We're bidding for a regional health service's tender: a robot arm on a lap tray, for people in powered wheelchairs who can't lift their own arms. It should fetch a drink, bring it to the mouth and tip it, and pass small things about. They'd take 100 a year. The service's own workshops do the repairs, so they must be able to change any motor with hex keys. Aim for €6,500 to build each one, all in.

It has to handle 0.75 kg at full reach, and reach at least 700 mm from the shoulder joint to the middle of the grip. Lifts last seconds, but a sip means holding a full 250 ml paper cup for half a minute without crushing it. It should also take mugs up to 85 mm across and thin things like a 10 mm phone. With the arm parked, nothing may be wider than 670 mm, or the chair won't get through doors. A carer takes the whole thing off at night, so 10 kg at most.

No drilling into the chair. Its armrests are 535 mm over their outer edges, 20 to 26 mm thick and straight for 350 mm, and the tray mustn't shift under a 500 N shove. The chair's joystick module (72 x 164 mm, 56 deep) has to move onto the tray. There's a 12 V converter fused at 20 A, and the computer that steers the arm sits on the chair and talks USB. Drinks will get spilled on it. The user needs a stop button that halts everything within half a second, and a broken wire must count as a stop. Stopping must not drop a hot drink in their lap, and I'd like the same if the power fails.

# The design

**What the shoulder has to lift**

I start with the arm stretched out level. An upper arm of 300 mm, a 60 mm offset at the elbow and 200 + 100 + 70 + 107 mm from there to the grip point reach √(300² + 60²) + 477 = 783 mm. The offset lets the forearm fold back over the upper arm. The payload alone puts 0.75 × 9.81 × 0.783 = 5.8 N·m on the shoulder. With my estimate of the link masses it is 12.9 N·m, and 6.2 N·m at the elbow.

Five joints would carry a cup from place to place, but the hand would stay in the upright plane through the waist. Tipping a cup toward a mouth beside that plane needs a roll joint in the forearm, so I use six, plus the grip.

For the drives I compare motors with strain-wave gears and brakes against bought smart servos that hold gear, encoder and driver in one case. The first kind would hold the arm without power, but I expect a set of them to use up most of the €6,500. I take the servos, in two sizes only. The large one stalls at 10.6 N·m, less than the shoulder needs, so two work there together: 21.2 N·m. One would lift the elbow's load, but at 58% of stall; a pair runs at 29%. Rated torque is a fifth of stall, 4.24 N·m a pair, so a full-reach lift can only last seconds. Wrist pitch and forearm roll see about 1.7 N·m with the payload held square to the axis, within one large servo's 2.12. Wrist roll and grip get the small size.

**Keeping the load off the servo shafts**

At the waist a single servo shaft would have to take the whole tipping moment. A bought aluminium slewing ring of 116 mm takes it instead, on a deck with four posts. The servo below turns it through an Oldham coupling, which passes torque but hardly any side load. Its acetal tongues are slit and 8.03 mm wide in 8 mm slots, so they spring against the flanks and leave no backlash outside the encoder.

Each servo pair stands back to back, horns outward, 95.2 mm over the horns. A turned ring between the cases keeps the axes in line. A folded 4 mm aluminium fork spans the pair. The brake can't hold that width closely enough, so the fork is folded 1 mm narrow a side and both seats are milled in one set-up to 95.3 mm. Five M2.5 screws hold each horn: at 1,200 N each, friction 0.2 and 11 mm radius that is 13 N·m, above the servo's stall.

The two roll joints have no such help. The forearm servo's own bearing has to take 3.1 N·m of tilt, and the small one at the hand about 1. Both are beyond the side load that the maker states. Second bearings would add length and mass just where the shoulder feels them, but a roll joint that breaks drops the drink, so both must get one. I mark both for a life test.

**Links for a hundred a year**

The links are sawn 20 × 40 slotted aluminium profile. Laid flat, the upper one sees about 10 MPa (12,900 N·mm × 10 / 13,300 mm⁴). Round tube would be lighter, but needs machined ends; profile takes tapped holes and slot nuts as it comes.

Moulds would have to be paid off over 100 arms a year, so the cost aim rules them out. Brackets are laser-cut and folded aluminium. The awkward shapes round beams, rails and servos are sintered nylon: elbow cradle, roll mount, rail holder and the beams' sockets. Nylon creeps under a screw, so the servo and beam screws in cradle, roll mount and rail holder clamp flanged aluminium sleeves. The wrist spacers, the posts under the rails and the flanges of the beams' sockets are still clamped as bare nylon; they must get sleeves too, or be made of aluminium. Housing, electronics box, arm rest and fingers are printed PETG.

**A hand for cups**

Pivoting fingers would tilt their faces as they close and squeeze a cup at one edge. I use two carriages on a pair of 10 × 10 rails, pushed by a double crank of 22 mm and two 39 mm links. Half the small servo's rated 0.82 N·m over the worst lever of 25.5 mm is 16 N a finger; after friction I count on 12 N. Foam pads at a friction of about 0.8 then hold 19 N against 7.4 N of payload. For a paper cup the current limit brings the grip down to about 6 N.

The pads open from 8 to 88 mm, so phone and mug need no change of setting. One setting for 10 to 85 mm takes over 75 mm of travel, and a 20 mm crank would give 72 through the same angles.

**Onto the chair and off again**

The tray is 18 mm painted plywood, 600 mm wide, with a 340 mm cut-out for the sitter and a window for the joystick. Runners with lips slide over the armrests. Two M5 hand screws a side clamp them. Wood screws would slowly pull out under that force, so each hand screw works in a folded steel channel that reaches round the armrest's edge. At 300 N a screw and a friction of 0.3 on both faces, four hold 4 × 300 × 2 × 0.3 = 720 N. The base is bolted to the tray through four tee nuts. At night the carer also has to part the supply, USB and joystick leads from the chair. The model leaves those ends open, so they must get plugs.

**Stopping without letting go**

These servos have no brakes, so a button that cuts power would drop the cup. The stop halts the servos and leaves them holding. One opening contact cuts the computer off the bus, and each servo's watchdog halts it within 20 ms. The other tells a supervisor on the hub board, which sets each servo's goal to where it stands. A torn lead, or contacts that disagree, also stop it. The supervisor drops the drive relay if a joint still runs 0.3 s later, or once the stopped arm lies on its rest.

With full payload at full reach the feeds add up to 0.9 + 2 × 2.7 + 2 × 1.3 + 1.9 = 10.8 A. A daisy chain would send all of that through its first 3 A contact. So six fused feeds leave the hub in one braided loom, which runs outside the links with slack at each joint. Supply and stop lead plug in from below, through a well that also drains the box; its lid is closed.

**Putting it together**

Tray and clamps come first, then the base with waist servo, posts, box, ring, housing and shoulder pair. The base is bolted to the tray. Upper arm, forearm, and wrist with gripper are built aside and screwed on in that order, and the loom is plugged in as they go on.

**Against the brief**

- Reach 700 mm: met, 783. Payload 0.75 kg there: missed. The torque is enough for lifts of seconds, 12.9 of 21.2 N·m at the shoulder and 6.2 of 21.2 at the elbow, but the roll servos' bearings carry more than their maker states. The second bearings have to be worked out, and with their length and mass the torque again.
- Holding a cup for half a minute: to be tested. Even the empty arm, stretched level, asks about 7 N·m of a shoulder rated at 4.24, so sips belong close in and the arm lies on its rest between tasks. The shoulder's torque with a full cup at the user's mouth has to be worked out first. Whether a full paper cup stands the 6 N grip is to be tested too.
- Mugs of 85 mm: met, 88, though the rails make so wide a mug sit 5 mm beyond the grip point. Thin things: met, as the pads close to 8 mm and a 10 mm phone sinks 1 mm into each. Anything thinner than 8 mm they can't hold.
- Width 670 mm: met, 600 with the arm on its rest. It can also fold down past the tray's edge, and is then too wide for doors.
- Mass 10 kg: 3.6 for the arm and an estimated 4.2 for the rest, 7.8 in all; dense plywood could bring it near 9, so it is to be weighed.
- No drilling: met, the tray is only clamped on. Joystick: met, its window is 73 × 165 mm. Armrests: met in width, 541 mm between the channels, and in length, 315 of 350. Missed at 26 mm thick: the channel's 32, less 4 for the pad and 2 for the nut, leaves no play to slide on, so runners and channels must be made deeper. The 500 N shove: 720 by calculation, to be tested, as friction on padding varies.
- Supply: met for steady load, 10.8 A of 20. If all nine servos start at once they can draw 35 A for some hundredths of a second, so the converter's fuse is to be tested.
- USB: met, through a bought adapter in the electronics box.
- Spills: missed. The box sheds and drains them, but the joints have no seals. They must get splash covers, which may cost cooling. How the covers let the joints turn, and how warm the servos get under them, has to be worked out.
- Stop within half a second, also on a broken wire: to be tested; the supervisor's firmware has yet to be written. Still holding: missed at full reach, where 12.9 N·m in time overheats a shoulder rated at 4.24. If a joint runs on and the relay has to drop, the arm is no longer held.
- Holding when power fails: missed. The relay shorts the drive rail through a resistor, which only slows the fall. The arm may be switched off only when parked. For this and the stop, each joint, the grip included, must get a brake that a spring closes when the arm halts or the power goes, and that a carer can release by hand if the arm pins the user. Torque, mass and price are then to be worked out again.
- Motors changed with hex keys: met, though two take long. For the grip servo, links, crank and rail holder come off first; the crank's screws are reached between the rails. For the waist servo, the turret and the base have to come off.
- €6,500: not costed; parts and labour have to be priced before we bid, with brakes, bearings and covers. Bought servos in two sizes, stock profile, folded sheet and no moulds serve it.

**What can still drop the cup**

The model below has none of this yet: brakes, roll bearings, splash covers. All three hold up its release.

design.py (build123d, millimetres) builds the pieces and their assembly, and ends with product, the parts list, where each made piece names the folder of its shop programs. Its other words: bodies: what moves as one, the first standing still; joins: how the copies of a body hold; joints: a tree, each at 0 in the pose drawn; holds_by: the pair that keeps a setting, or hand, or load; loops: pins that close a linkage; order: each copy with the way it comes from, and how far; show: about six seconds of the product at work; stands: false if it is held, hung or bolted down; mounted: what a wall, door or bench holds; prop: only held or worked on; part_of: the larger machine; carries: the load of its use; yearly: how many are made in a year; spec: the ratings, loads, sizes and flows of such a product; drives: what moves each axis; tools: tool points with their payload; harnesses: wires and cables with their ends, holds and runs, cut to length; tolerances: datums, sizes and fits that matter, by piece. Part 1 of 3:

FILE: design.py
"""Six-axis servo arm with a parallel cup gripper, on the lap tray of a powered wheelchair."""
from math import acos, asin, cos, degrees, radians, sin, tan

from build123d import *


# ---- Axes and pose. Zero is the upper arm upright and the forearm level, pointing away from the electronics box.
BASE_HEADING = -84
WAIST_HEIGHT = 79
UPPER_ARM, ELBOW_OFFSET = 300, 60
REAR_FOREARM, FRONT_FOREARM = 200, 100
WRIST_LENGTH, GRIP_POINT = 70, 107
POSE = {"waist": -103, "shoulder": -120, "elbow": 92, "forearm roll": -172, "wrist pitch": -17, "wrist roll": 1}
LIMITS = {"waist": (-180, 180), "shoulder": (-120, 101), "elbow": (-101, 92), "forearm roll": (-180, 180), "wrist pitch": (-107, 130), "wrist roll": (-180, 180)}
# The shoulder works within 101 each way; it goes further back only to fold, onto the arm rest or past the tray's edge.
JAW, JAW_SHUT, JAW_OPEN = 50.5, 20, 60  # from the tool axis to each carriage's pivot

# ---- Fasteners and fits
PITCH = {2: 0.4, 2.5: 0.45, 3: 0.5, 4: 0.7, 5: 0.8, 16: 1}
CLEAR = {2: 2.2, 2.5: 2.8, 3: 3.4, 4: 4.5, 5: 5.5}
CAP_HEAD = {2: (3.8, 1.5), 2.5: (4.5, 2), 3: (5.5, 2.5), 4: (7, 3)}  # ISO 4762: head, key
BUTTON_HEAD = {2.5: (4.7, 1.4, 1.5), 3: (5.7, 1.65, 2), 4: (7.6, 2.2, 2.5), 5: (9.5, 2.75, 3)}  # ISO 7380: head, height, key
SUNK_HEAD, SUNK_KEY = 11.2, 3  # ISO 10642 M5
INSERT_D, INSERT_L, INSERT_HOLE = 4, 4, 8  # M3 heat-set insert
CLINCH_BODY, CLINCH_HOLE, CLINCH_SHANK = {3: (6.3, 1.5), 5: (8.7, 2)}, {3: 4.2, 5: 6.4}, 0.9  # self-clinching nuts
TEE_FLANGE, TEE_T, TEE_BARREL, TEE_H = 17, 1.2, 6.5, 10  # M5 tee nut
THUMB_HEAD, THUMB_K, THUMB_COLLAR, THUMB_H, THUMB_FLUTES = 10, 3.5, 6, 8, 18
PIVOT_D, PIVOT_L, PIVOT_HEAD, PIVOT_K, PIVOT_THREAD = 4, 5, 7, 3, 4  # shoulder screw
PIVOT_SINK = 0.5  # its insert lies this deep, so that the shoulder is piloted
PIVOT_FREE = PIVOT_L - PIVOT_SINK
LOCK_D, LOCK_T = 5, 0.5  # captive lock washer of the horn screws
WRIST_WASHERS = LOCK_T + 0.5  # the screws through the wrist spacers have a plain washer too, and so end within the servo's side threads
WOOD_D, WOOD_CLEAR, WOOD_PILOT, WOOD_PILOT_DEPTH = 3.5, 4, 2.5, 15
PAN_HEAD, PAN_K = 6.6, 2.9  # pan-head screw 3.5
FIT, LEAD_IN = 0.15, 0.6  # a side, in printed sockets and cut slots
BRACKET_PLAY, FORK_PLAY = 0.1, 0.05  # a side, between folded cheeks and the chamfered cases or horns that they go over
# Knurled, flanged metal sleeves take the preload of the screws through cradle, roll mount and rail holder, so that no nylon is clamped.
# The small ones stand on a servo or its bracket. The large ones bridge a beam's slot
BEAM_SLEEVE_HOLE, PRESS = 10, 0.05  # reamed seat, and interference in sintered nylon
SLEEVE, BEAM_SLEEVE = dict(shank=4.25, bore=2.8, length=2.5, flange=7, edge=0.15), dict(shank=BEAM_SLEEVE_HOLE + PRESS, bore=5.3, length=4.5, flange=11.5, edge=0.15)
SLEEVE_L, SLEEVE_FLANGE_T = SLEEVE["length"], 0.5
SLEEVE_GRIP, SLEEVE_POCKET = SLEEVE_L + SLEEVE_FLANGE_T, SLEEVE["flange"] + 0.4
# The small ones are bedded in two-part epoxy for 120 C, and cure on a waxed pin plate that holds them to their pattern and flush with the seat.
# The bed round the shank and under the flange takes up the print's scatter, so that no link rocks on its servo
SLEEVE_HOLE, SLEEVE_BED = 4.6, 0.2
SLEEVE_FLOOR = SLEEVE_L - SLEEVE_BED
# Machine screws without a lock washer or lock nut have a nylon locking patch, and are listed plain

# ---- Servos. The horn's face is z = 0 and the case runs toward -x. Depths count from the case's front.
LARGE = dict(width=33.5, length=58.5, depth=44, nose=13.75, corner=3, seams=(10, 34), horn=26, horn_t=2.6, boss=10, boss_h=3.5, shaft=12, circle=22, horn_m=2.5,
             side_x=(-5, -37), side_depth=(14, 30), socket=(-36, 39))  # XM540
SMALL = dict(width=28.5, length=46.5, depth=34, nose=11.25, corner=2.5, seams=(7, 26), horn=20.5, horn_t=2, boss=8, boss_h=2, shaft=10, circle=16, horn_m=2,
             side_x=(-4, -28), side_depth=(11, 23), socket=(-27, 30.5))  # XM430
CASE_M, CASE_THREAD, CASE_HOLE = 2.5, 4, 4.5  # tapped holes in the cases
SIDE_THREAD, SIDE_HOLE = 3, 3.5  # those in the sides are shallower, and a longer screw damages the servo
FOOT_HOLES = 20  # across the large case's end
CASE_SCREW_IN, CASE_SCREW_D, CASE_SCREW_K = 3.6, 4.4, 2
SEAM, CASE_EDGE, SHAFT_L, RUNNING = 0.4, 0.4, 8, 0.06
HORN_GAP = 0.6  # the recess under a horn, where its thrust washer lies
SOCKET_L, SOCKET_W, SOCKET_DEEP = 9.8, 4.1, 4.6  # JST EH, three pins
LABEL_L, LABEL_W, LABEL_IN = 7, 13, 4
FACE_HOLE_X, FACE_HOLE_DEEP = -22, 3  # spare holes in the large case's front
PAIR_GAP = 2  # between the backs of a servo pair
# A ring on the idler bosses of a pair holds its two axes in line. The pair is screwed down shut on it, which sets the width over the horns
PAIR_RING_D, PAIR_RING_BORE, PAIR_RING_L, PAIR_RING_EDGE = 24, 9.5, PAIR_GAP + 2 * HORN_GAP, 0.2
IDLER_COLLAR, IDLER_COLLAR_T, IDLER_COLLAR_IN = 15, 1, 0.3
LARGE_TAIL, SMALL_TAIL = (s["length"] - s["nose"] for s in (LARGE, SMALL))
PAIR_CASE = PAIR_GAP / 2 + LARGE["depth"]
PAIR_HORN = PAIR_CASE + LARGE["horn_t"]
FORK_HALF = PAIR_HORN + FORK_PLAY
PITCH_HORN = LARGE["depth"] / 2 + LARGE["horn_t"]

# ---- Tray, about the waist axis
TRAY_T, TRAY_W, TRAY_L, TRAY_CORNER, TRAY_EDGE = 18, 600, 630, 45, 6
TRAY_MID, TRAY_FRONT = -164, -118
BAY_W, BAY_FRONT, BAY_CORNER = 340, 300, 166  # the cut-out for the sitter; the parked elbow stays short of it
TRAY_BACK = TRAY_FRONT + TRAY_L
RUNNER_OUT, RUNNER_Y, RUNNER_L, RUNNER_W, RUNNER_H = 286, 245, 315, 12, 32  # the channels that slide over the armrests
LIP_W, LIP_T, LIP_CORNER = 32, 9, 12
# Two hand screws a side clamp an armrest of 20 to 26; at 300 N each they hold 700 N fore and aft
ARMREST_T, CLAMP_IN, CLAMP_Y, CLAMP_PASS = 20, 18, 110, 6.5  # drawn on the thinnest armrest, with travel left to squeeze its padding
# Each screw works in a steel channel round the armrest's edge, let into tray and lip, so that no wood carries its force: 120 MPa at 600 N
CHANNEL_W, CHANNEL_T, CHANNEL_R, CHANNEL_PLAY, CHANNEL_REACH = 36, 3, 3, 0.5, 40
CHANNEL_SCREW_IN, CHANNEL_SCREW_Y, POCKET_CORNER = 33, 10, 4.5
CHANNEL_IN, LIP_IN = RUNNER_W / 2 + CHANNEL_PLAY + CHANNEL_T, LIP_W - RUNNER_W / 2  # from the runner's middle to the web's inside, and to the lip's edge
CLAMP_L, CLAMP_HEAD, CLAMP_K, CLAMP_FLUTES, CLAMP_TIP, CLAMP_NECK, CLAMP_TIP_L, CLAMP_PAD_D, CLAMP_PAD_H = 25, 16, 4, 28, 3.5, 2.8, 3, 16, 4
CLAMP_Z = CLAMP_TIP_L - TRAY_T - ARMREST_T - CLAMP_PAD_H - CLAMP_L
TRAY_HEIGHT = CLAMP_K - CLAMP_Z
BATTEN_Y, BATTEN_L, BATTEN_W, BATTEN_H, BATTEN_RAKE = 315, 320, 12, 18, 45
BATTEN_SCREWS = (-120, 0, 120)
RUNNER_SCREWS = [s * CLAMP_Y + y for s in (-1, 1) for y in (-22, 0, 22)]  # three at each clamp
STICK_X, STICK_Y = -240, 212
POD_W, POD_FRONT, POD_BACK, POD_H, POD_CORNER, POD_PLAY = 72, -134, 30, 56, 8, 0.5  # the joystick's case
POD_EAR, POD_EAR_T, POD_EAR_Y = 16, 4, (-110, 0)
PLINTH_W, PLINTH_L, PLINTH_H = 52, 46, 10
KEYPAD_W, KEYPAD_L, KEYPAD_T = 66, 100, 0.6
BOOT_FOLDS, BOOT_H = (44, 36, 27), 32
KNOB_D, KNOB_H, KNOB_COLLAR, KNOB_COLLAR_H, STICK_D, STICK_H = 21.5, 42, 22.5, 6, 6, 64
PLINTH_SCREWS, PLINTH_SCREW_D, PLINTH_SCREW_K = (37, 31), 5, 1.6

# ---- Stop button, on the tray's left wing under the sitter's hand, 60 clear of the parked arm
STOP_AT, STOP_HEADING = (98, 305), 210
STOP_PLATE_D, STOP_PLATE_H, STOP_PLATE_T, STOP_PLATE_EDGE, STOP_SCREW_R = 62, 6, 3, 1.5, 24
STOP_D, STOP_HOLE, STOP_THREAD, STOP_COLLAR, STOP_COLLAR_H, STOP_NUT_H = 16, 16.3, 9.5, 20, 5, 4
STOP_HEAD, STOP_HEAD_H, STOP_RISE, STOP_STEM, STOP_TRAVEL = 30, 11, 21, 13, 4
STOP_BLOCK, STOP_DEEP, STOP_SPIGOT = 15, 15.5, (9, 9, 6)
STOP_TAB, STOP_TAB_X, STOP_TAB_PITCH = (2.8, 0.5, 4), -3, 3.6
# A blind pocket in the tray boxes in the switch and its tabs. The lead is tied to a lug of the plate, and passes over the armrest in a groove
STOP_WELL_W, STOP_WELL_END, STOP_WELL_DEEP = 23, 29, 15
STOP_LUG, STOP_LUG_W, STOP_TIE_SLOT, STOP_TIE_BAR = (19.5, 27.5), 5, (4, 2), 2
GROOVE, GROOVE_W, GROOVE_DEEP = (22, 85), 9, 10
STOP_LEAD_Z = -STOP_DEEP - STOP_TAB[2] / 2
CLIP_W, CLIP_T, CLIP_HOLE, CLIP_LEG, SIGNAL_D, SUPPLY_D = 10, 1.2, 4.4, 8, 4, 9  # P-clips under the tray

# ---- Base: x forward, the tail toward -x
SOLE_T, PLATE_T, PLATE_AF, TAIL, PLATE_CORNER = 4, 5, 208, 197, 2
PLATE_TOP = SOLE_T + PLATE_T
TRAY_BOLT_R = 90
HOUSING_AF, HOUSING_TOP_D, HOUSING_BORE, HOUSING_KNEE, HOUSING_H = 127, 125, 119, 24, 69
HOUSING_SCREW_R, WINDOW_W, WINDOW_H = 63.6, 16, 11
TURNTABLE_D, TURNTABLE_T = 116, 3
RING_OD, RING_SPLIT, RING_ID, RING_H, RING_STEP, RING_BALL = 116, 94, 72, 8, 1, 4  # slewing ring
RING_OUTER_R, RING_INNER_R, RING_SINK = 53, 41, 4.5
DECK_T, DECK_OD, DECK_ID = 3, 117, 90
POST_D, POST_THREAD, POST_DRILL, POST_EDGE = 10, 10, 13, 0.5
RING_Z = WAIST_HEIGHT - TURNTABLE_T - RING_H - RING_STEP
POST_L = RING_Z - DECK_T - PLATE_TOP
THIN, THIN_R, THICK, THICK_R = 2, 2, 4, 5  # bracket sheets and their inside bend radii
MOUNT_BEND, MOUNT_FLOOR, MOUNT_TONGUE, MOUNT_SCREW_X, MOUNT_SCREW_Y = (-27, 8), (-56, 36), 12, (-50, 30), 6  # waist servo mount
BRACKET_RIM = 4  # from a case screw to a bracket's edge
BRACKET_GRIP = THIN + BRACKET_PLAY
WAIST_HORN_Z = PLATE_TOP + THIN + THIN_R + LARGE["depth"] + LARGE["horn_t"]
# Oldham coupling: a disc with crossed tongues lies between a slot in the hub and one in the turntable. It passes torque only,
# takes up 1 of offset and 0.4 of height each way between servo and slewing ring, and is greased
HUB_D, HUB_L, HUB_BORE, HUB_EDGE, HUB_FLOOR, HUB_SEAT, HUB_POCKET = 35, 9.5, 10.1, 0.5, 4, 5.5, 5
DISC_T, TONGUE_H, DRIVE_SLOT_W, DRIVE_SLOT_L, DRIVE_RELIEF = 6.5, 5, 8, 46, 1
# Each tongue is slit, and wider than its slot: its halves spring against the flanks, so that it slides without backlash
TONGUE_W, TONGUE_LEAD, TONGUE_SLIT, TONGUE_SLIT_DEEP, DRIVE_FLANK_BAND = DRIVE_SLOT_W + 0.03, 1, 2.5, 7.5, 0.01
BOX_FRONT, BOX_BACK, BOX_W, BOX_H, BOX_WALL, BOX_FLOOR, BOX_CORNER = -97, -185, 72, 29, 2.4, 2, 3
BOSS_D, BOX_SCREW_X, BOX_SCREW_Y = 9, (-119, -178), 34.5
LID_T = 3
BOARD_L, BOARD_W, BOARD_T, BOARD_X, BOARD_Y, BOARD_LIFT, BOARD_HOLE, BOARD_INSET = 76, 38, 1.6, -144, -10, 5, 3.2, 4
INLET_PEG_X, INLET_PEG_PITCH, INLET_PEG_D = -23.5, 12.34, 3  # the pegs of the Mega-Fit inlet
OUTLET_D, OUTLET_Y, OUTLET_Z = 16, 12, 18  # passes the loom's plugs and takes its grommet
# Supply and stop lead plug into the board's underside, through a well in floor, plates and tray that also airs and drains the box
WELL_X, WELL_Y, WELL_CORNER, BOX_WELL, PLATE_WELL, TRAY_WELL = -163, -6.5, 7, (30, 30), (34, 34), (52, 38)
ADAPTER_L, ADAPTER_W, ADAPTER_H, ADAPTER_X, ADAPTER_Y, ADAPTER_HOLES = 48, 18, 15, -158, 19, 36
USB_W, USB_H, USB_PLUG_W, USB_PLUG_H = 7.5, 2.6, 13, 9  # micro USB
USB_HOLE_X, USB_HOLE_D = -216, 20  # takes the USB lead down through the tray
REST_W, REST_L, REST_H, REST_FOOT_L, REST_FOOT_T, REST_SLOPE = 52, 26, 63, 39, 3, 15
REST_NOTCH, REST_MOUTH, REST_SEAT = 41, 49, 43
ARCH_W, ARCH_TOP_W, ARCH_H = 38, 18, 26

# ---- Turret: origin on the shoulder axis
TURRET_D, TURRET_T, TURRET_FLAT = 124, 3, 55
SHOULDER_HEIGHT = WAIST_HEIGHT + TURRET_T + LARGE_TAIL
LEAD_HOLE, LEAD_HOLE_AT = 12, (28, 0)  # passes a bus plug
GROMMET_RIM, GROMMET_LIP = 1.25, 1
LOOM_D = {1: 3.6, 3: 5.6, 5: 7, 6: 7.6}  # over the braid, by the number of feeds in it
GROMMET_GRIP = TURNTABLE_T + TURRET_T
HEAD_POCKET = 6

# ---- Beams: 20 series slotted profile, slot 6
BEAM_H, BEAM_W, BEAM_CORNER, BEAM_CORE, BEAM_TAP = 20, 40, 1.5, 4.2, 14
BEAM_SLOT = dict(mouth=6, lip=1.8, wide=11, side=3.4, deep=6.1, floor=5.6)
BEAM_VOID = ((2.7, 8.2), (2.7, 6), (6.1, 2.7))  # one quarter of the middle chamber
BEAM_NUT = dict(length=10, thick=3.4, rib=0.8, m=5)
UPPER_BEAM_END, FORE_BEAM_END = 296, 193
LUG_Y = BEAM_W / 2 + BEAM_SLEEVE["length"]  # outside of the lugs that clasp a beam
KEY_HOLE_DEEP = 10  # the lugs' screws reach on into holes in the slots' floors, so that nothing can slide off a beam

# ---- Forks, with the joint's axis along y and the link along z
FORK_REACH, FORK_W, EAR_R = 30, 29, 3.5
FORK_BOLT_X, FORK_BOLT_Y = 6.5, 30
FORK_HOLE = 2.6  # close on its screws, five of which, of class 12.9 at 0.6 N m, hold 13 N m on a horn by friction
FORK_SPARE = (10, 8.5)  # two spare holes in each cheek
FORK_FACE = FORK_REACH + THICK
# A fork is folded narrow, and both horn seats are then milled in one set-up, parallel and to within 0.03 of their width
FORK_STOCK, FORK_SEAT, FORK_SEAT_R = 1, FORK_REACH - LARGE["horn"] / 2 - 1, 0.5
FORK_OUT = FORK_HALF - FORK_STOCK + THICK
SHOE_H, SHOE_FLANGE_W, SHOE_FLANGE_T, SHOE_L, SOCKET_WALL = 26, 82, 4, 23, 3
YOKE_FLANGE_W, YOKE_L, YOKE_COLLAR, YOKE_BAND, YOKE_RIB = 96, 39, 7, 1.5, 2.6

# ---- Elbow cradle, in the upper arm's frame
CRADLE_Z0, CRADLE_Z1, CRADLE_WALL, CRADLE_TOP, CRADLE_LOW, CRADLE_RAKE, CRADLE_RETURN = 254, 317, 2.8, 32, -12, 8, 9
CRADLE_SCREWS = (270, 285)

# ---- Roll mount, in the forearm's frame
ROLL_DISC, ROLL_COLLAR_X, ROLL_GROOVE = 39, 187, 0.8
ROLL_LUG = ((197, 10), (160, 10), (153, -10), (153, -16), (170, -16), (197, -3))
ROLL_SCREWS, STRAP_X, STRAP_T = (167, 181), (153, 163), 3
LUG_EYE, LUG_EYE_D = (166, -12), 3  # for a cable tie

# ---- Wrist
CARRIER_BEND = (-20, 13.5)
CHEEK_FRONT, CHEEK_TOP, CHEEK_CREST, CHEEK_SCALLOP, CHEEK_WINDOW = 61, (50, 1.5), 19, (26, -14.5, 22), (26, -3, 7)
CHEEK_HEEL = 38
SPACER_T = PITCH_HORN - SMALL["width"] / 2

# ---- Gripper: origin on the tool flange, x along the tool
GRIP_HORN, GRIP_BEND = 43, (-18, 12)
HOLDER_X, HOLDER_T, HOLDER_W, HOLDER_H, HOLDER_END, HOLDER_POST, HOLDER_LUG = 37, 4, 141, 40, 4, 9, 3
HOLDER_WINDOW, HOLDER_KEEL, HOLDER_RIM = (9, 18), 3, 5.5
HOLDER_WAIST, HOLDER_WAIST_R = 1.5, 20
ACCESS_Y, ACCESS_D = JAW, 9  # for the carriages' pivot screws and their driver
RAIL, RAIL_L, RAIL_X, RAIL_Z, RAIL_CORNER = 10, 150, 64.5, 15, 0.6  # 10 x 10 slotted profile
RAIL_SLOT = dict(mouth=3.2, lip=1, wide=5, side=1.8, deep=2.6, floor=3.4)
RAIL_HOLE = 3.2
NUT_AF, NUT_HEX, NUT_H, NUT_SEAT = 5.5, 2.4, 4, 1.5  # ISO 10511 M3, on a raised seat
RAIL_SEAT = RAIL_X - RAIL / 2
RAIL_SCREW_Y = (HOLDER_W - HOLDER_POST) / 2
SLIDE_PLAY, PASS_PLAY = 0.15, 0.4  # a side, on a carriage's own rail, and past the other one
CARRIAGE_Y, CARRIAGE_H, CARRIAGE_BACK, CARRIAGE_FRONT = (-18, 17), 46, 61, 75
GUIDE_END, GUIDE_X, GUIDE_Z, GUIDE_ROOT = -60, (57.5, 69), 5, 3.5  # each carriage's guide arm, which passes through the other carriage
SPINE_END, RELIEF_X = 5, 73  # further out, a carriage passes over the holder's end wall and the rail screws' heads
RIB_T, RIB_TIP, RIB_NOSE = 3, 3.2, 1  # the ribs that run in the rails' slots; the tip counts from the rail's axis
END_SCREW_X, END_THREAD, END_DRILL = 70.5, 9.5, 12  # the screw in a carriage's outer end
CRANK_R, CRANK_T, CRANK_HUB, CRANK_SEAT, CRANK_POCKET = 22, 6, 23, 2, 4.4
LINK_L, LINK_W, LINK_T, LINK_BORE = 39, 9, 4, 4.1
FINGER_Y, FINGER_T, FINGER_FOOT_T, FINGER_FOOT_H, FINGER_BLEND = -13, 5, 5, 44, 9
FINGER_H, FINGER_HEEL, FINGER_HEEL_R, FINGER_KNEE, FINGER_TIP, FINGER_TIP_H = 60, 65, 5, 114, 136, 19
# The pads open from 8 to 88, for a phone of 10 as well as a mug of 85
FINGER_SCREW_Y, FINGER_SCREW_Z = -1, 6
PAD_T, PAD_HEEL, PAD_RIM = 3, 86, 2
CUP_H, CUP_FOOT, CUP_MOUTH, CUP_WALL, CUP_RIM, CUP_RECESS = 99, 54, 71, 0.5, 3, 5
CUP_AT, CUP_LEAN, CUP_SEAM = (98, -65), 10, (58, 68)


# ================================================================ sketches and patterns
def outline(points, plane=Plane.XY):
    """A polygon; a third number rounds that corner."""
    with BuildSketch(plane) as sketch:
        Polygon(*[p[:2] for p in points], align=None)
        for p in points:
            if len(p) > 2 and p[2]:
                fillet(sketch.vertices().sort_by_distance((p[0], p[1], 0))[0], p[2])
    return sketch.sketch


def panel(u0, u1, v0, v1, plane=Plane.XY, r=0):
    return outline([(u0, v0, r), (u1, v0, r), (u1, v1, r), (u0, v1, r)], plane)


def discs(points, d, plane=Plane.XY):
    with BuildSketch(plane) as sketch:
        with Locations(*points):
            Circle(d / 2)
    return sketch.sketch


def across(y):
    """The (x, z) plane at y; its normal is -y."""
    return Plane.XZ.offset(-y)


def ring_of(r, count, start=0, step=None):
    return [(r * cos(radians(start + k * (step or 360 / count))), r * sin(radians(start + k * (step or 360 / count)))) for k in range(count)]


def both_sides(half):
    """Completes an outline from its half at positive u."""
    return [*half, *[(-p[0], *p[1:]) for p in reversed(half)]]


def horn_holes(servo):
    return ring_of(servo["circle"] / 2, 8)


def half_horn_holes(toward):
    """The five holes of a large horn that an open-ended cheek covers."""
    return ring_of(LARGE["circle"] / 2, 5, toward - 90, 45)


ORIGIN = [(0, 0)]
SIDES = (1, -1)
TRAY_BOLTS = ring_of(TRAY_BOLT_R, 4, 45)
TRAY_HOLES = ring_of(TRAY_BOLT_R, 4, 45 + BASE_HEADING)
POSTS = ring_of(RING_OUTER_R, 4, 45)
TURRET_SCREWS = ring_of(RING_INNER_R, 4, 45)
HOUSING_SCREWS = ring_of(HOUSING_SCREW_R, 4, 22.5)
MOUNT_SCREWS = [(x, s * MOUNT_SCREW_Y) for x in MOUNT_SCREW_X for s in SIDES]
BOX_SCREWS = [(x, s * BOX_SCREW_Y) for x in BOX_SCREW_X for s in SIDES]
BOARD_HOLES = [(a * (BOARD_L / 2 - BOARD_INSET), b * (BOARD_W / 2 - BOARD_INSET)) for a in SIDES for b in SIDES]
BOARD_SCREWS = [(BOARD_X + x, BOARD_Y + y) for x, y in BOARD_HOLES]
ADAPTER_SCREWS = [(ADAPTER_X + s * ADAPTER_HOLES / 2, ADAPTER_Y) for s in SIDES]
PAIR_FEET = [(a * FOOT_HOLES / 2, s * (PAIR_CASE - deep)) for s in SIDES for deep in LARGE["side_depth"] for a in SIDES]
FORK_BOLTS = [(a * FORK_BOLT_X, b * FORK_BOLT_Y) for a in SIDES for b in SIDES]
FORK_HOLES = [(x, FORK_REACH + z) for x, z in half_horn_holes(-90)] + both_sides([FORK_SPARE])
BEAM_CORES = [(0, s * BEAM_W / 4) for s in SIDES]
RUNNER_X = [TRAY_MID - s * (RUNNER_OUT - RUNNER_W / 2) for s in SIDES]
BATTEN_X = [TRAY_MID - s * (RUNNER_OUT + BATTEN_W / 2) for s in SIDES]
RUNNER_HOLES = [(x, RUNNER_Y + y) for x in RUNNER_X for y in RUNNER_SCREWS]
BATTEN_HOLES = [(x, BATTEN_Y + y) for x in BATTEN_X for y in BATTEN_SCREWS]
CLAMP_HOLES = [(CLAMP_IN, s * CLAMP_Y) for s in SIDES]
RUNNERS = [Pos(x, RUNNER_Y) * Rot(0, 0, turn) for x, turn in zip(RUNNER_X, (0, 180))]  # x points toward the sitter
CHANNEL_HOLES = [tuple((runner * Pos(CHANNEL_SCREW_IN, y + s * CHANNEL_SCREW_Y)).position)[:2] for runner in RUNNERS for _, y in CLAMP_HOLES for s in SIDES]
CHANNEL_NUT, CHANNEL_SCREWS = (0, CLAMP_IN - CHANNEL_IN), both_sides([(CHANNEL_SCREW_Y, CHANNEL_SCREW_IN - CHANNEL_IN)])
STOP_PLACE = Pos(*STOP_AT) * Rot(0, 0, STOP_HEADING)  # the lead leaves along x
STOP_SCREWS = ring_of(STOP_SCREW_R, 3, 60)
STOP_HOLES = [tuple((STOP_PLACE * Pos(x, y)).position)[:2] for x, y in STOP_SCREWS]
HEADING = Rot(0, 0, BASE_HEADING)
CLIPS = {lead: (d, HEADING * Pos(x, y, -TRAY_T) * Rot(0, 0, turn) * Rot(180, 0, 0)) for lead, d, x, y, turn in (
    ("supply", SUPPLY_D, WELL_X, -70, 0), ("stop", SIGNAL_D, -212, -6, -90), ("USB", SIGNAL_D, -194, ADAPTER_Y, 90))}
CLIPS["groove"] = (SIGNAL_D, STOP_PLACE * Pos(GROOVE[1] + CLIP_W, 0, -TRAY_T) * Rot(0, 0, 90) * Rot(180, 0, 0))
CLIP_SCREWS = [place * Pos(d / 2 + CLIP_LEG, 0, 2 * CLIP_T) for d, place in CLIPS.values()]
CLIP_HOLES = [(place.position.X, place.position.Y) for place in CLIP_SCREWS]
POD_EARS = [(s * (POD_W / 2 + POD_EAR * 0.75), y) for s in SIDES for y in POD_EAR_Y]
POD_HOLES = [(STICK_X + x, STICK_Y + y) for x, y in POD_EARS]
PILOT_HOLES = RUNNER_HOLES + CHANNEL_HOLES + BATTEN_HOLES + POD_HOLES + CLIP_HOLES
HUB_SCREWS = [(x, y) for x, y in horn_holes(LARGE) if abs(y) > DRIVE_SLOT_W / 2]
CHEEK_SCREWS = [(WRIST_LENGTH - SMALL["horn_t"] - deep, z) for deep in SMALL["side_depth"] for z in SMALL["side_x"]]
GRIP_SCREW_X = [GRIP_HORN - SMALL["horn_t"] - deep for deep in SMALL["side_depth"]]
FINGER_SCREWS = [(FINGER_SCREW_Y, s * FINGER_SCREW_Z) for s in SIDES]
RAIL_SCREWS = [(a * RAIL_SCREW_Y, b * RAIL_Z) for a in SIDES for b in SIDES]
CRANK_PINS = [(s * CRANK_R, 0) for s in SIDES]
PIVOT_X = GRIP_HORN + CRANK_T + PIVOT_FREE  # the face of a carriage's boss
CARRIER_X = FRONT_FOREARM - LARGE_TAIL - THIN  # inside of the wrist carrier's web


# ================================================================ standard parts
def screw_of(head, d, length, key, key_depth):
    """head: its profile (r, z) from the shank up to the top face."""
    top, tip = head[-1][1], 0.12 * d
    with BuildPart() as screw:
        revolve(outline([(0, -length), (d / 2 - tip, -length), (d / 2, tip - length), *head, (0, top)], Plane.XZ), Axis.Z)
        with BuildSketch(Plane.XY.offset(top)):
            RegularPolygon(key / 2, 6, major_radius=False)
        extrude(amount=-key_depth, mode=Mode.SUBTRACT)
    return screw.part


def make_cap_screw(d, length):
    head, key = CAP_HEAD[d]
    return screw_of([(d / 2, 0), (head / 2, 0), (head / 2, 0.9 * d), (head / 2 - 0.1 * d, d)], d, length, key, 0.55 * d)


def make_horn_screw(length, washers=LOCK_T):
    """M2.5, with captive washers of that height."""
    head, key, top = CAP_HEAD[2.5][0] / 2, CAP_HEAD[2.5][1], washers + 2.5
    return screw_of([(1.25, 0), (LOCK_D / 2, 0), (LOCK_D / 2, washers), (head, washers), (head, top - 0.25), (head - 0.25, top)], 2.5, length - washers, key, 1.4)


def make_button_screw(d, length):
    head, high, key = BUTTON_HEAD[d]
    return screw_of([(d / 2, 0), (head / 2, 0), (head / 2, 0.15 * high), (0.4 * head, 0.7 * high, 0.5 * d), (0.2 * head, high)], d, length, key, 0.65 * high)


def make_tray_bolt(length):
    return screw_of([(2.5, 2.5 - SUNK_HEAD / 2), (SUNK_HEAD / 2, 0)], 5, length, SUNK_KEY, 2)


def make_wood_screw(length):
    r = WOOD_D / 2
    with BuildPart() as screw:
        revolve(outline([(0, -length), (0.15, -length), (r, 1.2 * WOOD_D - length), (r, -r), (WOOD_D, 0), (0, 0)], Plane.XZ), Axis.Z)
        with BuildSketch():
            Rectangle(WOOD_D, r / 2)
            Rectangle(r / 2, WOOD_D)
        extrude(amount=-0.7 * r, mode=Mode.SUBTRACT)
    return screw.part


def make_pan_screw(length):
    r = WOOD_D / 2
    with BuildPart() as screw:
        revolve(outline([(0, -length), (0.35, -length), (r, 0.8 * WOOD_D - length), (r, 0), (PAN_HEAD / 2, 0), (PAN_HEAD / 2, PAN_K, PAN_K / 2), (0, PAN_K)], Plane.XZ), Axis.Z)
        with BuildSketch(Plane.XY.offset(PAN_K)):
            Rectangle(WOOD_D, r / 2)
            Rectangle(r / 2, WOOD_D)
        extrude(amount=-r, mode=Mode.SUBTRACT)
    return screw.part


def ball_end():
    """Its neck stands on z = 0."""
    with BuildPart() as end:
        extrude(discs(ORIGIN, CLAMP_NECK), CLAMP_TIP_L - CLAMP_TIP / 2)
        with Locations((0, 0, CLAMP_TIP_L - CLAMP_TIP / 2)):
            Sphere(CLAMP_TIP / 2)
    return end.part


def make_clamp_screw():
    with BuildPart() as screw:
        with BuildSketch():
            Circle(CLAMP_HEAD / 2)
            with PolarLocations(CLAMP_HEAD / 2, CLAMP_FLUTES):
                Circle(0.4, mode=Mode.SUBTRACT)
        extrude(amount=CLAMP_K)
        extrude(discs(ORIGIN, 5), CLAMP_TIP_L - CLAMP_L)
        add(Pos(0, 0, CLAMP_TIP_L - CLAMP_L) * Rot(180, 0, 0) * ball_end())
    return screw.part


def make_clamp_pad():
    with BuildPart() as pad:
        extrude(discs(ORIGIN, CLAMP_PAD_D), CLAMP_PAD_H)
        chamfer(pad.edges().group_by(Axis.Z)[-1], 1)
        add(ball_end(), mode=Mode.SUBTRACT)
    return pad.part


def make_p_clip(d):
    """The lead runs along y, and the screw stands at +x."""
    eye, screw_x = [(0, d / 2 + CLIP_T)], d / 2 + CLIP_LEG
    with BuildPart() as clip:  # drawn shut
        with BuildSketch(Plane.XZ):
            add(discs(eye, d + 2 * CLIP_T))
            add(panel(0, screw_x + CLIP_W / 2, 0, 2 * CLIP_T))
            add(discs(eye, d), mode=Mode.SUBTRACT)
        extrude(amount=CLIP_W / 2, both=True)
        fillet(clip.edges().filter_by(Axis.Z).group_by(Axis.X)[-1], 0.4 * CLIP_W)
        with Locations((screw_x, 0)):
            Hole(CLIP_HOLE / 2)
    return clip.part


def make_thumb_screw(length):
    with BuildPart() as screw:
        with BuildSketch(Plane.XY.offset(THUMB_H)):
            Circle(THUMB_HEAD / 2)
            with PolarLocations(THUMB_HEAD / 2, THUMB_FLUTES):
                Circle(0.4, mode=Mode.SUBTRACT)
        extrude(amount=-THUMB_K)
        extrude(discs(ORIGIN, THUMB_COLLAR), THUMB_H - THUMB_K)
        extrude(discs(ORIGIN, 3), -length)
    return screw.part


def make_pivot_screw():
    top = PIVOT_L + PIVOT_K
    return screw_of([(1.5, 0), (PIVOT_D / 2, 0), (PIVOT_D / 2, PIVOT_L), (PIVOT_HEAD / 2, PIVOT_L), (PIVOT_HEAD / 2, top - 0.3), (PIVOT_HEAD / 2 - 0.3, top)], 3, PIVOT_THREAD, 2, 1.5)


def make_insert():
    with BuildPart() as insert:
        extrude(discs(ORIGIN, INSERT_D), -INSERT_L)
        Hole(1.5)
    return insert.part


def make_clinch_nut(d):
    body, high = CLINCH_BODY[d]
    with BuildPart() as nut:
        extrude(discs(ORIGIN, body), high)
        extrude(discs(ORIGIN, CLINCH_HOLE[d]), -CLINCH_SHANK)
        Hole(d / 2)
    return nut.part


def make_tee_nut():
    with BuildPart() as nut:  # the prongs are left off
        extrude(discs(ORIGIN, TEE_FLANGE), TEE_T)
        extrude(discs(ORIGIN, TEE_BARREL), TEE_T - TEE_H)
        Hole(2.5)
    return nut.part


def make_grommet(hole, bore):
    with BuildPart() as grommet:  # its slit is shut
        extrude(discs(ORIGIN, hole + 2 * GROMMET_RIM), GROMMET_LIP)
        extrude(discs(ORIGIN, hole), -GROMMET_GRIP)
        extrude(discs(ORIGIN, hole + 2 * GROMMET_RIM, Plane.XY.offset(-GROMMET_GRIP)), -GROMMET_LIP)
        Hole(bore / 2)
    return grommet.part


def slot_filler(slot, size):
    """The section of a nut whose shoulders bear under a slot's lips at z = 0; the slot runs along x."""
    wide, side = slot["wide"] / 2 - 0.2, slot["side"] - slot["lip"] - 0.1
    neck = [(slot["mouth"] / 2 - 0.1, 0), (slot["mouth"] / 2 - 0.1, size["rib"])]
    return outline(both_sides([(wide + side - size["thick"], -size["thick"]), (wide, -side), (wide, 0), *neck]), Plane.YZ)


def make_slot_nut():
    with BuildPart() as nut:
        extrude(slot_filler(BEAM_SLOT, BEAM_NUT), BEAM_NUT["length"] / 2, both=True)
        Hole(BEAM_NUT["m"] / 2)
    return nut.part


def make_lock_nut():
    with BuildPart() as nut:
        with BuildSketch():
            RegularPolygon(NUT_AF / 2, 6, major_radius=False)
        extrude(amount=NUT_HEX)
        extrude(discs(ORIGIN, NUT_AF - 0.3), NUT_H)
        fillet(nut.edges().group_by(Axis.Z)[-1], 0.5)
        Hole(1.5)
    return nut.part


# ================================================================ bought units
def case_holes(servo):
    """The tapped holes of a case: (mouth, outward way)."""
    holes = [((x, s * servo["width"] / 2, -servo["horn_t"] - deep), (0, s, 0)) for s in SIDES for deep in servo["side_depth"] for x in servo["side_x"]]
    if servo is LARGE:
        holes += [((-LARGE_TAIL, s * FOOT_HOLES / 2, -servo["horn_t"] - deep), (-1, 0, 0)) for deep in servo["side_depth"] for s in SIDES]
    return holes


def case_corners(servo):
    return [(x, s * (servo["width"] / 2 - CASE_SCREW_IN)) for x in (servo["nose"] - CASE_SCREW_IN, servo["nose"] - servo["length"] + CASE_SCREW_IN) for s in SIDES]


def make_case_screw():
    """The bright head of one of the four screws that close a servo's case."""
    with BuildPart() as head:
        extrude(discs(ORIGIN, CASE_SCREW_D), -CASE_SCREW_K)
        with BuildSketch():
            RegularPolygon(CASE_SCREW_D / 5, 6)
        extrude(amount=-CASE_SCREW_K / 2, mode=Mode.SUBTRACT)
    return head.part


def make_servo_case(servo):
    front, nose, tail, half, corner = -servo["horn_t"], servo["nose"], servo["nose"] - servo["length"], servo["width"] / 2, servo["corner"]
    back = front - servo["depth"]
    with BuildPart() as case:
        extrude(panel(tail, nose, -half, half, Plane.XY.offset(back), corner), servo["depth"])
        chamfer(case.edges().group_by(Axis.Z)[0] + case.edges().group_by(Axis.Z)[-1], CASE_EDGE)
        for deep in servo["seams"]:  # gear cover, middle case and back cover
            with BuildSketch(Plane.XY.offset(front - deep)):
                add(panel(tail - 1, nose + 1, -half - 1, half + 1))
                add(panel(tail + SEAM, nose - SEAM, SEAM - half, half - SEAM, r=corner - SEAM), mode=Mode.SUBTRACT)
            extrude(amount=SEAM, mode=Mode.SUBTRACT)
        extrude(discs(case_corners(servo), CASE_SCREW_D, Plane.XY.offset(front)), -CASE_SCREW_K, mode=Mode.SUBTRACT)
        extrude(panel(tail + LABEL_IN, tail + LABEL_IN + LABEL_L, -LABEL_W / 2, LABEL_W / 2, Plane.XY.offset(front)), -SEAM / 2, mode=Mode.SUBTRACT)
        extrude(discs(ORIGIN, servo["shaft"], Plane.XY.offset(front)), -SHAFT_L, mode=Mode.SUBTRACT)  # output bearing
        for mouth, way in case_holes(servo):
            extrude(discs(ORIGIN, CASE_M, Plane(mouth, z_dir=way)), -(SIDE_HOLE if way[1] else CASE_HOLE), mode=Mode.SUBTRACT)
        with Locations(*[(servo["socket"][0], s * half, front - servo["socket"][1]) for s in SIDES]):  # bus sockets
            Box(SOCKET_L, 2 * SOCKET_DEEP, SOCKET_W, mode=Mode.SUBTRACT)
        extrude(discs(ORIGIN, servo["horn"] + HORN_GAP, Plane.XY.offset(front)), -HORN_GAP, mode=Mode.SUBTRACT)
        if servo is LARGE:
            extrude(discs([(FACE_HOLE_X, s * (half - CASE_SCREW_IN)) for s in SIDES], CASE_M, Plane.XY.offset(front)), -FACE_HOLE_DEEP, mode=Mode.SUBTRACT)
            with BuildSketch(Plane.XY.offset(back)):  # seat and screw hole for an idler
                Circle((servo["horn"] + HORN_GAP) / 2)
                Circle((servo["boss"] - HORN_GAP) / 2, mode=Mode.SUBTRACT)
            extrude(amount=HORN_GAP, mode=Mode.SUBTRACT)
            extrude(discs(ORIGIN, 3, Plane.XY.offset(back)), CASE_HOLE + 1, mode=Mode.SUBTRACT)
    return case.part


def make_servo_horn(servo):
    with BuildPart() as horn:
        extrude(discs(ORIGIN, servo["horn"]), -servo["horn_t"])
        chamfer(horn.edges().group_by(Axis.Z)[-1], CASE_EDGE)
        extrude(discs(ORIGIN, servo["boss"]), servo["boss_h"])
        chamfer(horn.edges().group_by(Axis.Z)[-1], 0.5)
        extrude(discs(ORIGIN, servo["shaft"] - RUNNING), RUNNING - servo["horn_t"] - SHAFT_L)
        extrude(discs(horn_holes(servo), servo["horn_m"]), -servo["horn_t"], mode=Mode.SUBTRACT)
        with BuildSketch(Plane.XY.offset(servo["boss_h"])):  # socket of the centre screw
            RegularPolygon(0.14 * servo["boss"], 6)
        extrude(amount=-1.5, mode=Mode.SUBTRACT)
    return horn.part


def make_idler_hub():
    with BuildPart() as hub:
        extrude(discs(ORIGIN, LARGE["boss"] - RUNNING, Plane.XY.offset(-LARGE["horn_t"])), LARGE["horn_t"] + THIN)
        extrude(discs(ORIGIN, IDLER_COLLAR - RUNNING, Plane.XY.offset(-IDLER_COLLAR_IN)), -IDLER_COLLAR_T)
        Hole(CLEAR[3] / 2)
    return hub.part


def make_idler_disc():
    with BuildPart() as disc:
        extrude(discs(ORIGIN, LARGE["horn"]), -LARGE["horn_t"])
        CounterBoreHole(LARGE["boss"] / 2, IDLER_COLLAR / 2, IDLER_COLLAR_IN + IDLER_COLLAR_T + RUNNING)
        with Locations(*horn_holes(LARGE)):
            Hole(LARGE["horn_m"] / 2)
    return disc.part


def make_ring_outer():
    r, mid, ball = (RING_SPLIT + RUNNING) / 2, (RING_H + RING_STEP) / 2, RING_BALL / 2
    with BuildPart() as ring:
        revolve(outline([(r, 0), (RING_OD / 2, 0), (RING_OD / 2, RING_H), (r, RING_H), (r, mid + ball), (r - ball, mid), (r, mid - ball)], Plane.XZ), Axis.Z)
        with Locations(*[(x, y, RING_H) for x, y in POSTS]):
            CounterBoreHole(CLEAR[4] / 2, CAP_HEAD[4][0] / 2 + 0.5, RING_SINK)
    return ring.part


def make_ring_inner():
    r, mid, ball, top = (RING_SPLIT - RUNNING) / 2, (RING_H + RING_STEP) / 2, RING_BALL / 2, RING_H + RING_STEP
    with BuildPart() as ring:
        revolve(outline([(RING_ID / 2, RING_STEP), (r, RING_STEP), (r, mid - ball), (r - ball, mid), (r, mid + ball), (r, top), (RING_ID / 2, top)], Plane.XZ), Axis.Z)
        with Locations(*TURRET_SCREWS):
            Hole(2)
    return ring.part


def make_adapter():
    with BuildPart() as adapter:
        extrude(panel(-ADAPTER_L / 2, ADAPTER_L / 2, -ADAPTER_W / 2, ADAPTER_W / 2, r=2), ADAPTER_H)
        fillet(adapter.edges().group_by(Axis.Z)[-1], 1)
        with Locations((-ADAPTER_L / 2, 0, ADAPTER_H / 2)):
            Box(12, USB_W, USB_H, mode=Mode.SUBTRACT)
        with Locations((ADAPTER_L / 2, 0, ADAPTER_H / 2)):
            Box(2 * SOCKET_DEEP, SOCKET_L, SOCKET_W, mode=Mode.SUBTRACT)
        extrude(discs([(s * ADAPTER_HOLES / 2, 0) for s in SIDES], CASE_M), CASE_HOLE, mode=Mode.SUBTRACT)
    return adapter.part


def pod_plan(play=0):
    return panel(-POD_W / 2 - play, POD_W / 2 + play, POD_FRONT - play, POD_BACK + play, r=POD_CORNER + play)


def make_joystick_case():
    with BuildPart() as case:
        extrude(pod_plan(), -POD_H)
        fillet(case.edges().group_by(Axis.Z)[0], POD_CORNER / 2)
        extrude(panel(-PLINTH_W / 2, PLINTH_W / 2, -PLINTH_L / 2, PLINTH_L / 2, r=POD_CORNER), PLINTH_H, taper=10)
        fillet(case.edges().group_by(Axis.Z)[-1], 2)
        with BuildSketch(Plane.XY.offset(PLINTH_H)):  # heads of the screws that hold the boot
            with GridLocations(*PLINTH_SCREWS, 2, 2):
                Circle(PLINTH_SCREW_D / 2)
                RegularPolygon(PLINTH_SCREW_D / 4, 6, mode=Mode.SUBTRACT)
        extrude(amount=PLINTH_SCREW_K)
        extrude(panel(-KEYPAD_W / 2, KEYPAD_W / 2, POD_FRONT + 3, POD_FRONT + 3 + KEYPAD_L, r=POD_CORNER - 3), KEYPAD_T)
        extrude(discs(ORIGIN, STICK_D), STICK_H)  # the stick stands centred; its gimbal is left out
        with BuildSketch(Plane.XY.offset(-TRAY_T)):
            with Locations(*[(0, y) for y in POD_EAR_Y]):
                SlotCenterToCenter(2 * POD_EARS[0][0], POD_EAR)
        extrude(amount=-POD_EAR_T)
        with Locations(*[Plane((x, y, -TRAY_T - POD_EAR_T), z_dir=(0, 0, -1)) for x, y in POD_EARS]):
            CounterSinkHole(WOOD_CLEAR / 2, WOOD_D, POD_EAR_T, 90)
    return case.part


def make_joystick_boot():
    fold = BOOT_H / len(BOOT_FOLDS)
    profile = [(STICK_D / 2, 0)]
    for k, d in enumerate(BOOT_FOLDS):
        low, high, neck = (k + 0.2) * fold, (k + 0.95) * fold, d / 2 - 0.5 * fold
        profile += [(neck, profile[-1][1]), (neck, low), (d / 2, low, 0.36 * fold), (d / 2, high, 0.36 * fold)]
    with BuildPart() as boot:
        revolve(outline([*profile, (STICK_D, high), (STICK_D, BOOT_H), (STICK_D / 2, BOOT_H)], Plane.XZ), Axis.Z)
    return boot.part


def make_joystick_knob():
    with BuildPart() as knob:
        revolve(outline([(0, 0), (KNOB_D / 2, 0), (KNOB_D / 2, KNOB_H, KNOB_D / 2 - 0.5), (0, KNOB_H)], Plane.XZ), Axis.Z)
        extrude(discs(ORIGIN, KNOB_COLLAR), KNOB_COLLAR_H)
        extrude(discs(ORIGIN, STICK_D), STICK_H - PLINTH_H - BOOT_H, mode=Mode.SUBTRACT)
    return knob.part


def make_stop_body():
    with BuildPart() as body:
        extrude(discs(ORIGIN, STOP_COLLAR), STOP_COLLAR_H)
        fillet(body.edges().group_by(Axis.Z)[-1], 1.2)
        extrude(discs(ORIGIN, STOP_D), -STOP_THREAD)
        extrude(discs(ORIGIN, STOP_STEM + 2 * FIT), STOP_COLLAR_H, mode=Mode.SUBTRACT)
        add(make_stop_contacts(), mode=Mode.SUBTRACT)
    return body.part


def make_stop_head():
    with BuildPart() as head:
        extrude(discs(ORIGIN, STOP_HEAD, Plane.XY.offset(STOP_RISE)), -STOP_HEAD_H)
        fillet(head.edges().group_by(Axis.Z)[-1], STOP_HEAD_H / 2)
        fillet(head.edges().group_by(Axis.Z)[0], 1.5)
        extrude(discs(ORIGIN, STOP_STEM, Plane.XY.offset(STOP_TRAVEL)), STOP_RISE - STOP_HEAD_H)
    return head.part


def make_stop_nut():
    with BuildPart() as nut:
        with BuildSketch(Plane.XY.offset(-STOP_PLATE_T)):
            Circle(STOP_COLLAR / 2)
            with PolarLocations(STOP_COLLAR / 2, 12):
                Circle(1, mode=Mode.SUBTRACT)
            Circle(STOP_D / 2, mode=Mode.SUBTRACT)
        extrude(amount=-STOP_NUT_H)
    return nut.part


def make_stop_contacts():
    with BuildPart() as contacts:
        extrude(discs(ORIGIN, STOP_BLOCK, Plane.XY.offset(-STOP_THREAD)), STOP_THREAD - STOP_DEEP)
        with Locations((0, 0, -STOP_THREAD)):
            Box(*STOP_SPIGOT)
        with Locations((STOP_TAB_X, 0, STOP_LEAD_Z)), GridLocations(0, STOP_TAB_PITCH, 1, 4):
            Box(*STOP_TAB)
    return contacts.part


def make_cup():
    foot, mouth, top = CUP_FOOT / 2, CUP_MOUTH / 2, CUP_H - CUP_RIM / 2
    inside = lambda z: (foot + (mouth - foot) * z / top - CUP_WALL, z)
    with BuildPart() as cup:
        with BuildSketch(Plane.XZ):
            add(outline([(foot, 0), (mouth, top), inside(top), inside(CUP_RECESS + CUP_WALL), (0, CUP_RECESS + CUP_WALL), (0, CUP_RECESS), inside(CUP_RECESS), inside(0)]))
            add(discs([(mouth + CUP_WALL, top)], CUP_RIM))
        revolve(axis=Axis.Z)
        lap = [inside(0), (foot + CUP_WALL, 0), (mouth + CUP_WALL, top), inside(top)]
        revolve(outline(lap, Plane.XZ.rotated((0, 0, CUP_SEAM[0]))), Axis.Z, CUP_SEAM[1] - CUP_SEAM[0])
    return cup.part

# ================================================================ tray
def tray_plan():
    half = [(TRAY_W / 2, TRAY_FRONT, TRAY_CORNER), (TRAY_W / 2, TRAY_BACK, TRAY_CORNER), (BAY_W / 2, TRAY_BACK, TRAY_CORNER), (BAY_W / 2, BAY_FRONT, BAY_CORNER)]
    return outline([(TRAY_MID + x, y, r) for x, y, r in both_sides(half)])


def well_plan(size):
    return panel(WELL_X - size[0] / 2, WELL_X + size[0] / 2, WELL_Y - size[1] / 2, WELL_Y + size[1] / 2, r=WELL_CORNER)


def tray_windows():
    return {"joystick window": Pos(STICK_X, STICK_Y) * pod_plan(POD_PLAY), "plug well": HEADING * well_plan(TRAY_WELL),
            "hole for the USB lead": HEADING * discs([(USB_HOLE_X, ADAPTER_Y)], USB_HOLE_D)}


def stop_slot(start, end, width):
    with BuildSketch() as slot:
        with Locations(STOP_PLACE * Pos((start + end) / 2, 0)):
            SlotOverall(end - start, width)
    return slot.sketch


def stop_well():
    return stop_slot(-STOP_WELL_W / 2, STOP_WELL_END, STOP_WELL_W)


def stop_groove():
    return stop_slot(*GROOVE, GROOVE_W)


def channel_pockets():
    half = CHANNEL_W / 2 + POCKET_CORNER
    return [panel(RUNNER_W / 2, CHANNEL_REACH + 2 * CHANNEL_PLAY, y - half, y + half, r=POCKET_CORNER) for _, y in CLAMP_HOLES]


def make_tray():
    with BuildPart() as tray:
        extrude(tray_plan(), -TRAY_T)
        fillet(tray.edges().group_by(Axis.Z)[0] + tray.edges().group_by(Axis.Z)[-1], TRAY_EDGE)
        for window in tray_windows().values():
            extrude(window, -TRAY_T, mode=Mode.SUBTRACT)
        with Locations(*TRAY_HOLES):
            Hole(TEE_BARREL / 2)
        extrude(stop_well(), -STOP_WELL_DEEP, mode=Mode.SUBTRACT)
        extrude(Pos(0, 0, -TRAY_T) * stop_groove(), GROOVE_DEEP, mode=Mode.SUBTRACT)
        for runner in RUNNERS:
            for pocket in channel_pockets():
                extrude(Pos(0, 0, -TRAY_T) * runner * pocket, CHANNEL_T, mode=Mode.SUBTRACT)
        extrude(discs(PILOT_HOLES, WOOD_PILOT, Plane.XY.offset(-TRAY_T)), WOOD_PILOT_DEPTH, mode=Mode.SUBTRACT)
        extrude(discs(STOP_HOLES, WOOD_PILOT), -WOOD_PILOT_DEPTH, mode=Mode.SUBTRACT)
    return tray.part


def from_below(ys):
    return [Plane((0, y, 0), z_dir=(0, 0, -1)) for y in ys]


def make_runner():
    with BuildPart() as runner:
        extrude(panel(-RUNNER_W / 2, RUNNER_W / 2, -RUNNER_L / 2, RUNNER_L / 2), RUNNER_H)
        with Locations(*from_below(RUNNER_SCREWS)):
            Hole(WOOD_CLEAR / 2)
    return runner.part


def lip_plan():
    return outline([(-RUNNER_W / 2, -RUNNER_L / 2), (LIP_W - RUNNER_W / 2, -RUNNER_L / 2, LIP_CORNER), (LIP_W - RUNNER_W / 2, RUNNER_L / 2, LIP_CORNER), (-RUNNER_W / 2, RUNNER_L / 2)])


def make_runner_lip():
    with BuildPart() as lip:
        extrude(lip_plan(), LIP_T)
        with Locations(*from_below(RUNNER_SCREWS)):
            CounterSinkHole(WOOD_CLEAR / 2, WOOD_D, None, 90)
        with Locations(*CLAMP_HOLES):
            Hole(CLAMP_PASS / 2)
        for pocket in channel_pockets():
            extrude(Pos(0, 0, LIP_T) * pocket, -CHANNEL_T - CHANNEL_PLAY, mode=Mode.SUBTRACT)
    return lip.part


def make_batten():
    end, rake = BATTEN_L / 2, BATTEN_H * tan(radians(BATTEN_RAKE))
    with BuildPart() as batten:
        extrude(outline([(-end, 0), (end - rake / 2, 0), (end + rake / 2, BATTEN_H), (-end, BATTEN_H)], Plane.YZ), BATTEN_W / 2, both=True)
        with Locations(*from_below(BATTEN_SCREWS)):
            CounterSinkHole(WOOD_CLEAR / 2, WOOD_D, None, 90)
    return batten.part


def make_stop_plate():
    """Its face is z = 0."""
    foot, middle = STOP_LEAD_Z + SIGNAL_D / 2 + FIT, sum(STOP_LUG) / 2
    with BuildPart() as plate:
        extrude(discs(ORIGIN, STOP_PLATE_D), -STOP_PLATE_H)
        chamfer(plate.edges().group_by(Axis.Z)[-1], STOP_PLATE_EDGE)
        Hole(STOP_HOLE / 2)
        extrude(discs(ORIGIN, STOP_WELL_W, Plane.XY.offset(-STOP_PLATE_T)), -STOP_PLATE_H, mode=Mode.SUBTRACT)
        with Locations(*STOP_SCREWS):
            CounterSinkHole(WOOD_CLEAR / 2, WOOD_D, None, 90)
        with BuildSketch(Plane.XZ):  # lug for the lead's tie
            add(panel(*STOP_LUG, foot, -STOP_PLATE_H))
            with Locations((middle, foot + STOP_TIE_BAR + STOP_TIE_SLOT[1] / 2)):
                Rectangle(*STOP_TIE_SLOT, mode=Mode.SUBTRACT)
        extrude(amount=STOP_LUG_W / 2, both=True)
    return plate.part


# ================================================================ base
def base_plan(holes):
    octagon = ring_of(PLATE_AF / 2 / cos(radians(22.5)), 6, -112.5, 45)
    half = PLATE_AF / 2 * tan(radians(22.5))
    with BuildSketch() as plan:
        add(outline([(x, y, PLATE_CORNER) for x, y in [*octagon, (-PLATE_AF / 2, half), (-TAIL, half), (-TAIL, -half), (-PLATE_AF / 2, -half)]]))
        add(well_plan(PLATE_WELL), mode=Mode.SUBTRACT)
        for points, d in holes:
            add(discs(points, d), mode=Mode.SUBTRACT)
    return plan.sketch


def sole_plan():
    """The lower layer: its holes take the heads of the screws in the upper one."""
    return base_plan([(TRAY_BOLTS, CLEAR[5]), (POSTS, BUTTON_HEAD[4][0] + 1.4), (HOUSING_SCREWS + MOUNT_SCREWS + BOX_SCREWS + ADAPTER_SCREWS, CAP_HEAD[3][0] + 1.5)])


def make_sole_plate():
    with BuildPart() as plate:
        extrude(sole_plan(), SOLE_T)
    return plate.part


PLATE_HOLES = [(POSTS, CLEAR[4]), (HOUSING_SCREWS + MOUNT_SCREWS + BOX_SCREWS, CLEAR[3]), (ADAPTER_SCREWS, CLEAR[2.5])]


def make_base_plate():
    with BuildPart() as plate:
        extrude(base_plan(PLATE_HOLES), PLATE_T)
        with Locations(*[(x, y, PLATE_T) for x, y in TRAY_BOLTS]):
            CounterSinkHole(CLEAR[5] / 2, SUNK_HEAD / 2, None, 90)
    return plate.part


def make_housing():
    corner = HOUSING_AF / 2 / cos(radians(22.5)) + 0.2
    with BuildPart() as housing:
        with BuildSketch():
            RegularPolygon(HOUSING_AF / 2, 8, major_radius=False, rotation=22.5)
        extrude(amount=HOUSING_H)
        # the corners fade into a round rim
        revolve(outline([(0, 0), (corner, 0), (corner, HOUSING_KNEE), (HOUSING_TOP_D / 2, HOUSING_H, 1.5), (0, HOUSING_H)], Plane.XZ), Axis.Z, mode=Mode.INTERSECT)
        Hole(HOUSING_BORE / 2)
        extrude(discs(HOUSING_SCREWS, INSERT_D), INSERT_HOLE, mode=Mode.SUBTRACT)
        window = both_sides([(WINDOW_W / 2, 0), (WINDOW_W / 2, WINDOW_H), (2, WINDOW_H + WINDOW_W / 2 - 2)])
        extrude(outline(window, Plane.YZ), -HOUSING_AF, mode=Mode.SUBTRACT)
    return housing.part


def box_plan():
    with BuildSketch() as plan:
        add(panel(BOX_BACK, BOX_FRONT, -BOX_W / 2, BOX_W / 2, r=BOX_CORNER))
        add(discs(BOX_SCREWS, BOSS_D))
    return plan.sketch


def make_box():
    board_z, usb_z = BOX_FLOOR + BOARD_LIFT, BOX_FLOOR + ADAPTER_H / 2
    with BuildPart() as box:
        extrude(box_plan(), BOX_H)
        with BuildSketch(Plane.XY.offset(BOX_FLOOR)):
            add(panel(BOX_BACK + BOX_WALL, BOX_FRONT - GROMMET_GRIP, BOX_WALL - BOX_W / 2, BOX_W / 2 - BOX_WALL))
            add(discs(BOX_SCREWS, BOSS_D), mode=Mode.SUBTRACT)
            with Locations(*[(BOX_BACK, s * BOX_SCREW_Y) for s in SIDES]):
                Rectangle(2 * (BOX_SCREW_X[1] - BOX_BACK), BOSS_D, mode=Mode.SUBTRACT)
        extrude(amount=BOX_H, mode=Mode.SUBTRACT)
        extrude(well_plan(BOX_WELL), BOX_FLOOR, mode=Mode.SUBTRACT)
        extrude(discs(BOARD_SCREWS, BOSS_D - 1), board_z)
        extrude(discs(BOARD_SCREWS, INSERT_D, Plane.XY.offset(board_z)), -BOARD_LIFT, mode=Mode.SUBTRACT)
        extrude(discs(BOX_SCREWS, INSERT_D), INSERT_HOLE, mode=Mode.SUBTRACT)
        extrude(discs(BOX_SCREWS, INSERT_D, Plane.XY.offset(BOX_H)), -INSERT_HOLE, mode=Mode.SUBTRACT)
        extrude(discs(ADAPTER_SCREWS, CLEAR[2.5]), BOX_FLOOR, mode=Mode.SUBTRACT)
        # USB in the back wall, the loom's grommet in the front wall
        extrude(panel(ADAPTER_Y - USB_PLUG_W / 2, ADAPTER_Y + USB_PLUG_W / 2, usb_z - USB_PLUG_H / 2, usb_z + USB_PLUG_H / 2, Plane.YZ.offset(BOX_BACK), 2), BOX_WALL, mode=Mode.SUBTRACT)
        extrude(discs([(OUTLET_Y, OUTLET_Z)], OUTLET_D, Plane.YZ.offset(BOX_FRONT)), -GROMMET_GRIP, mode=Mode.SUBTRACT)
    return box.part


def lid_plan():
    """Closed, as drinks pass over it."""
    with BuildSketch() as plan:
        add(box_plan())
        add(discs(BOX_SCREWS, CLEAR[3]), mode=Mode.SUBTRACT)
    return plan.sketch


def make_lid():
    with BuildPart() as lid:
        extrude(lid_plan(), LID_T)
    return lid.part
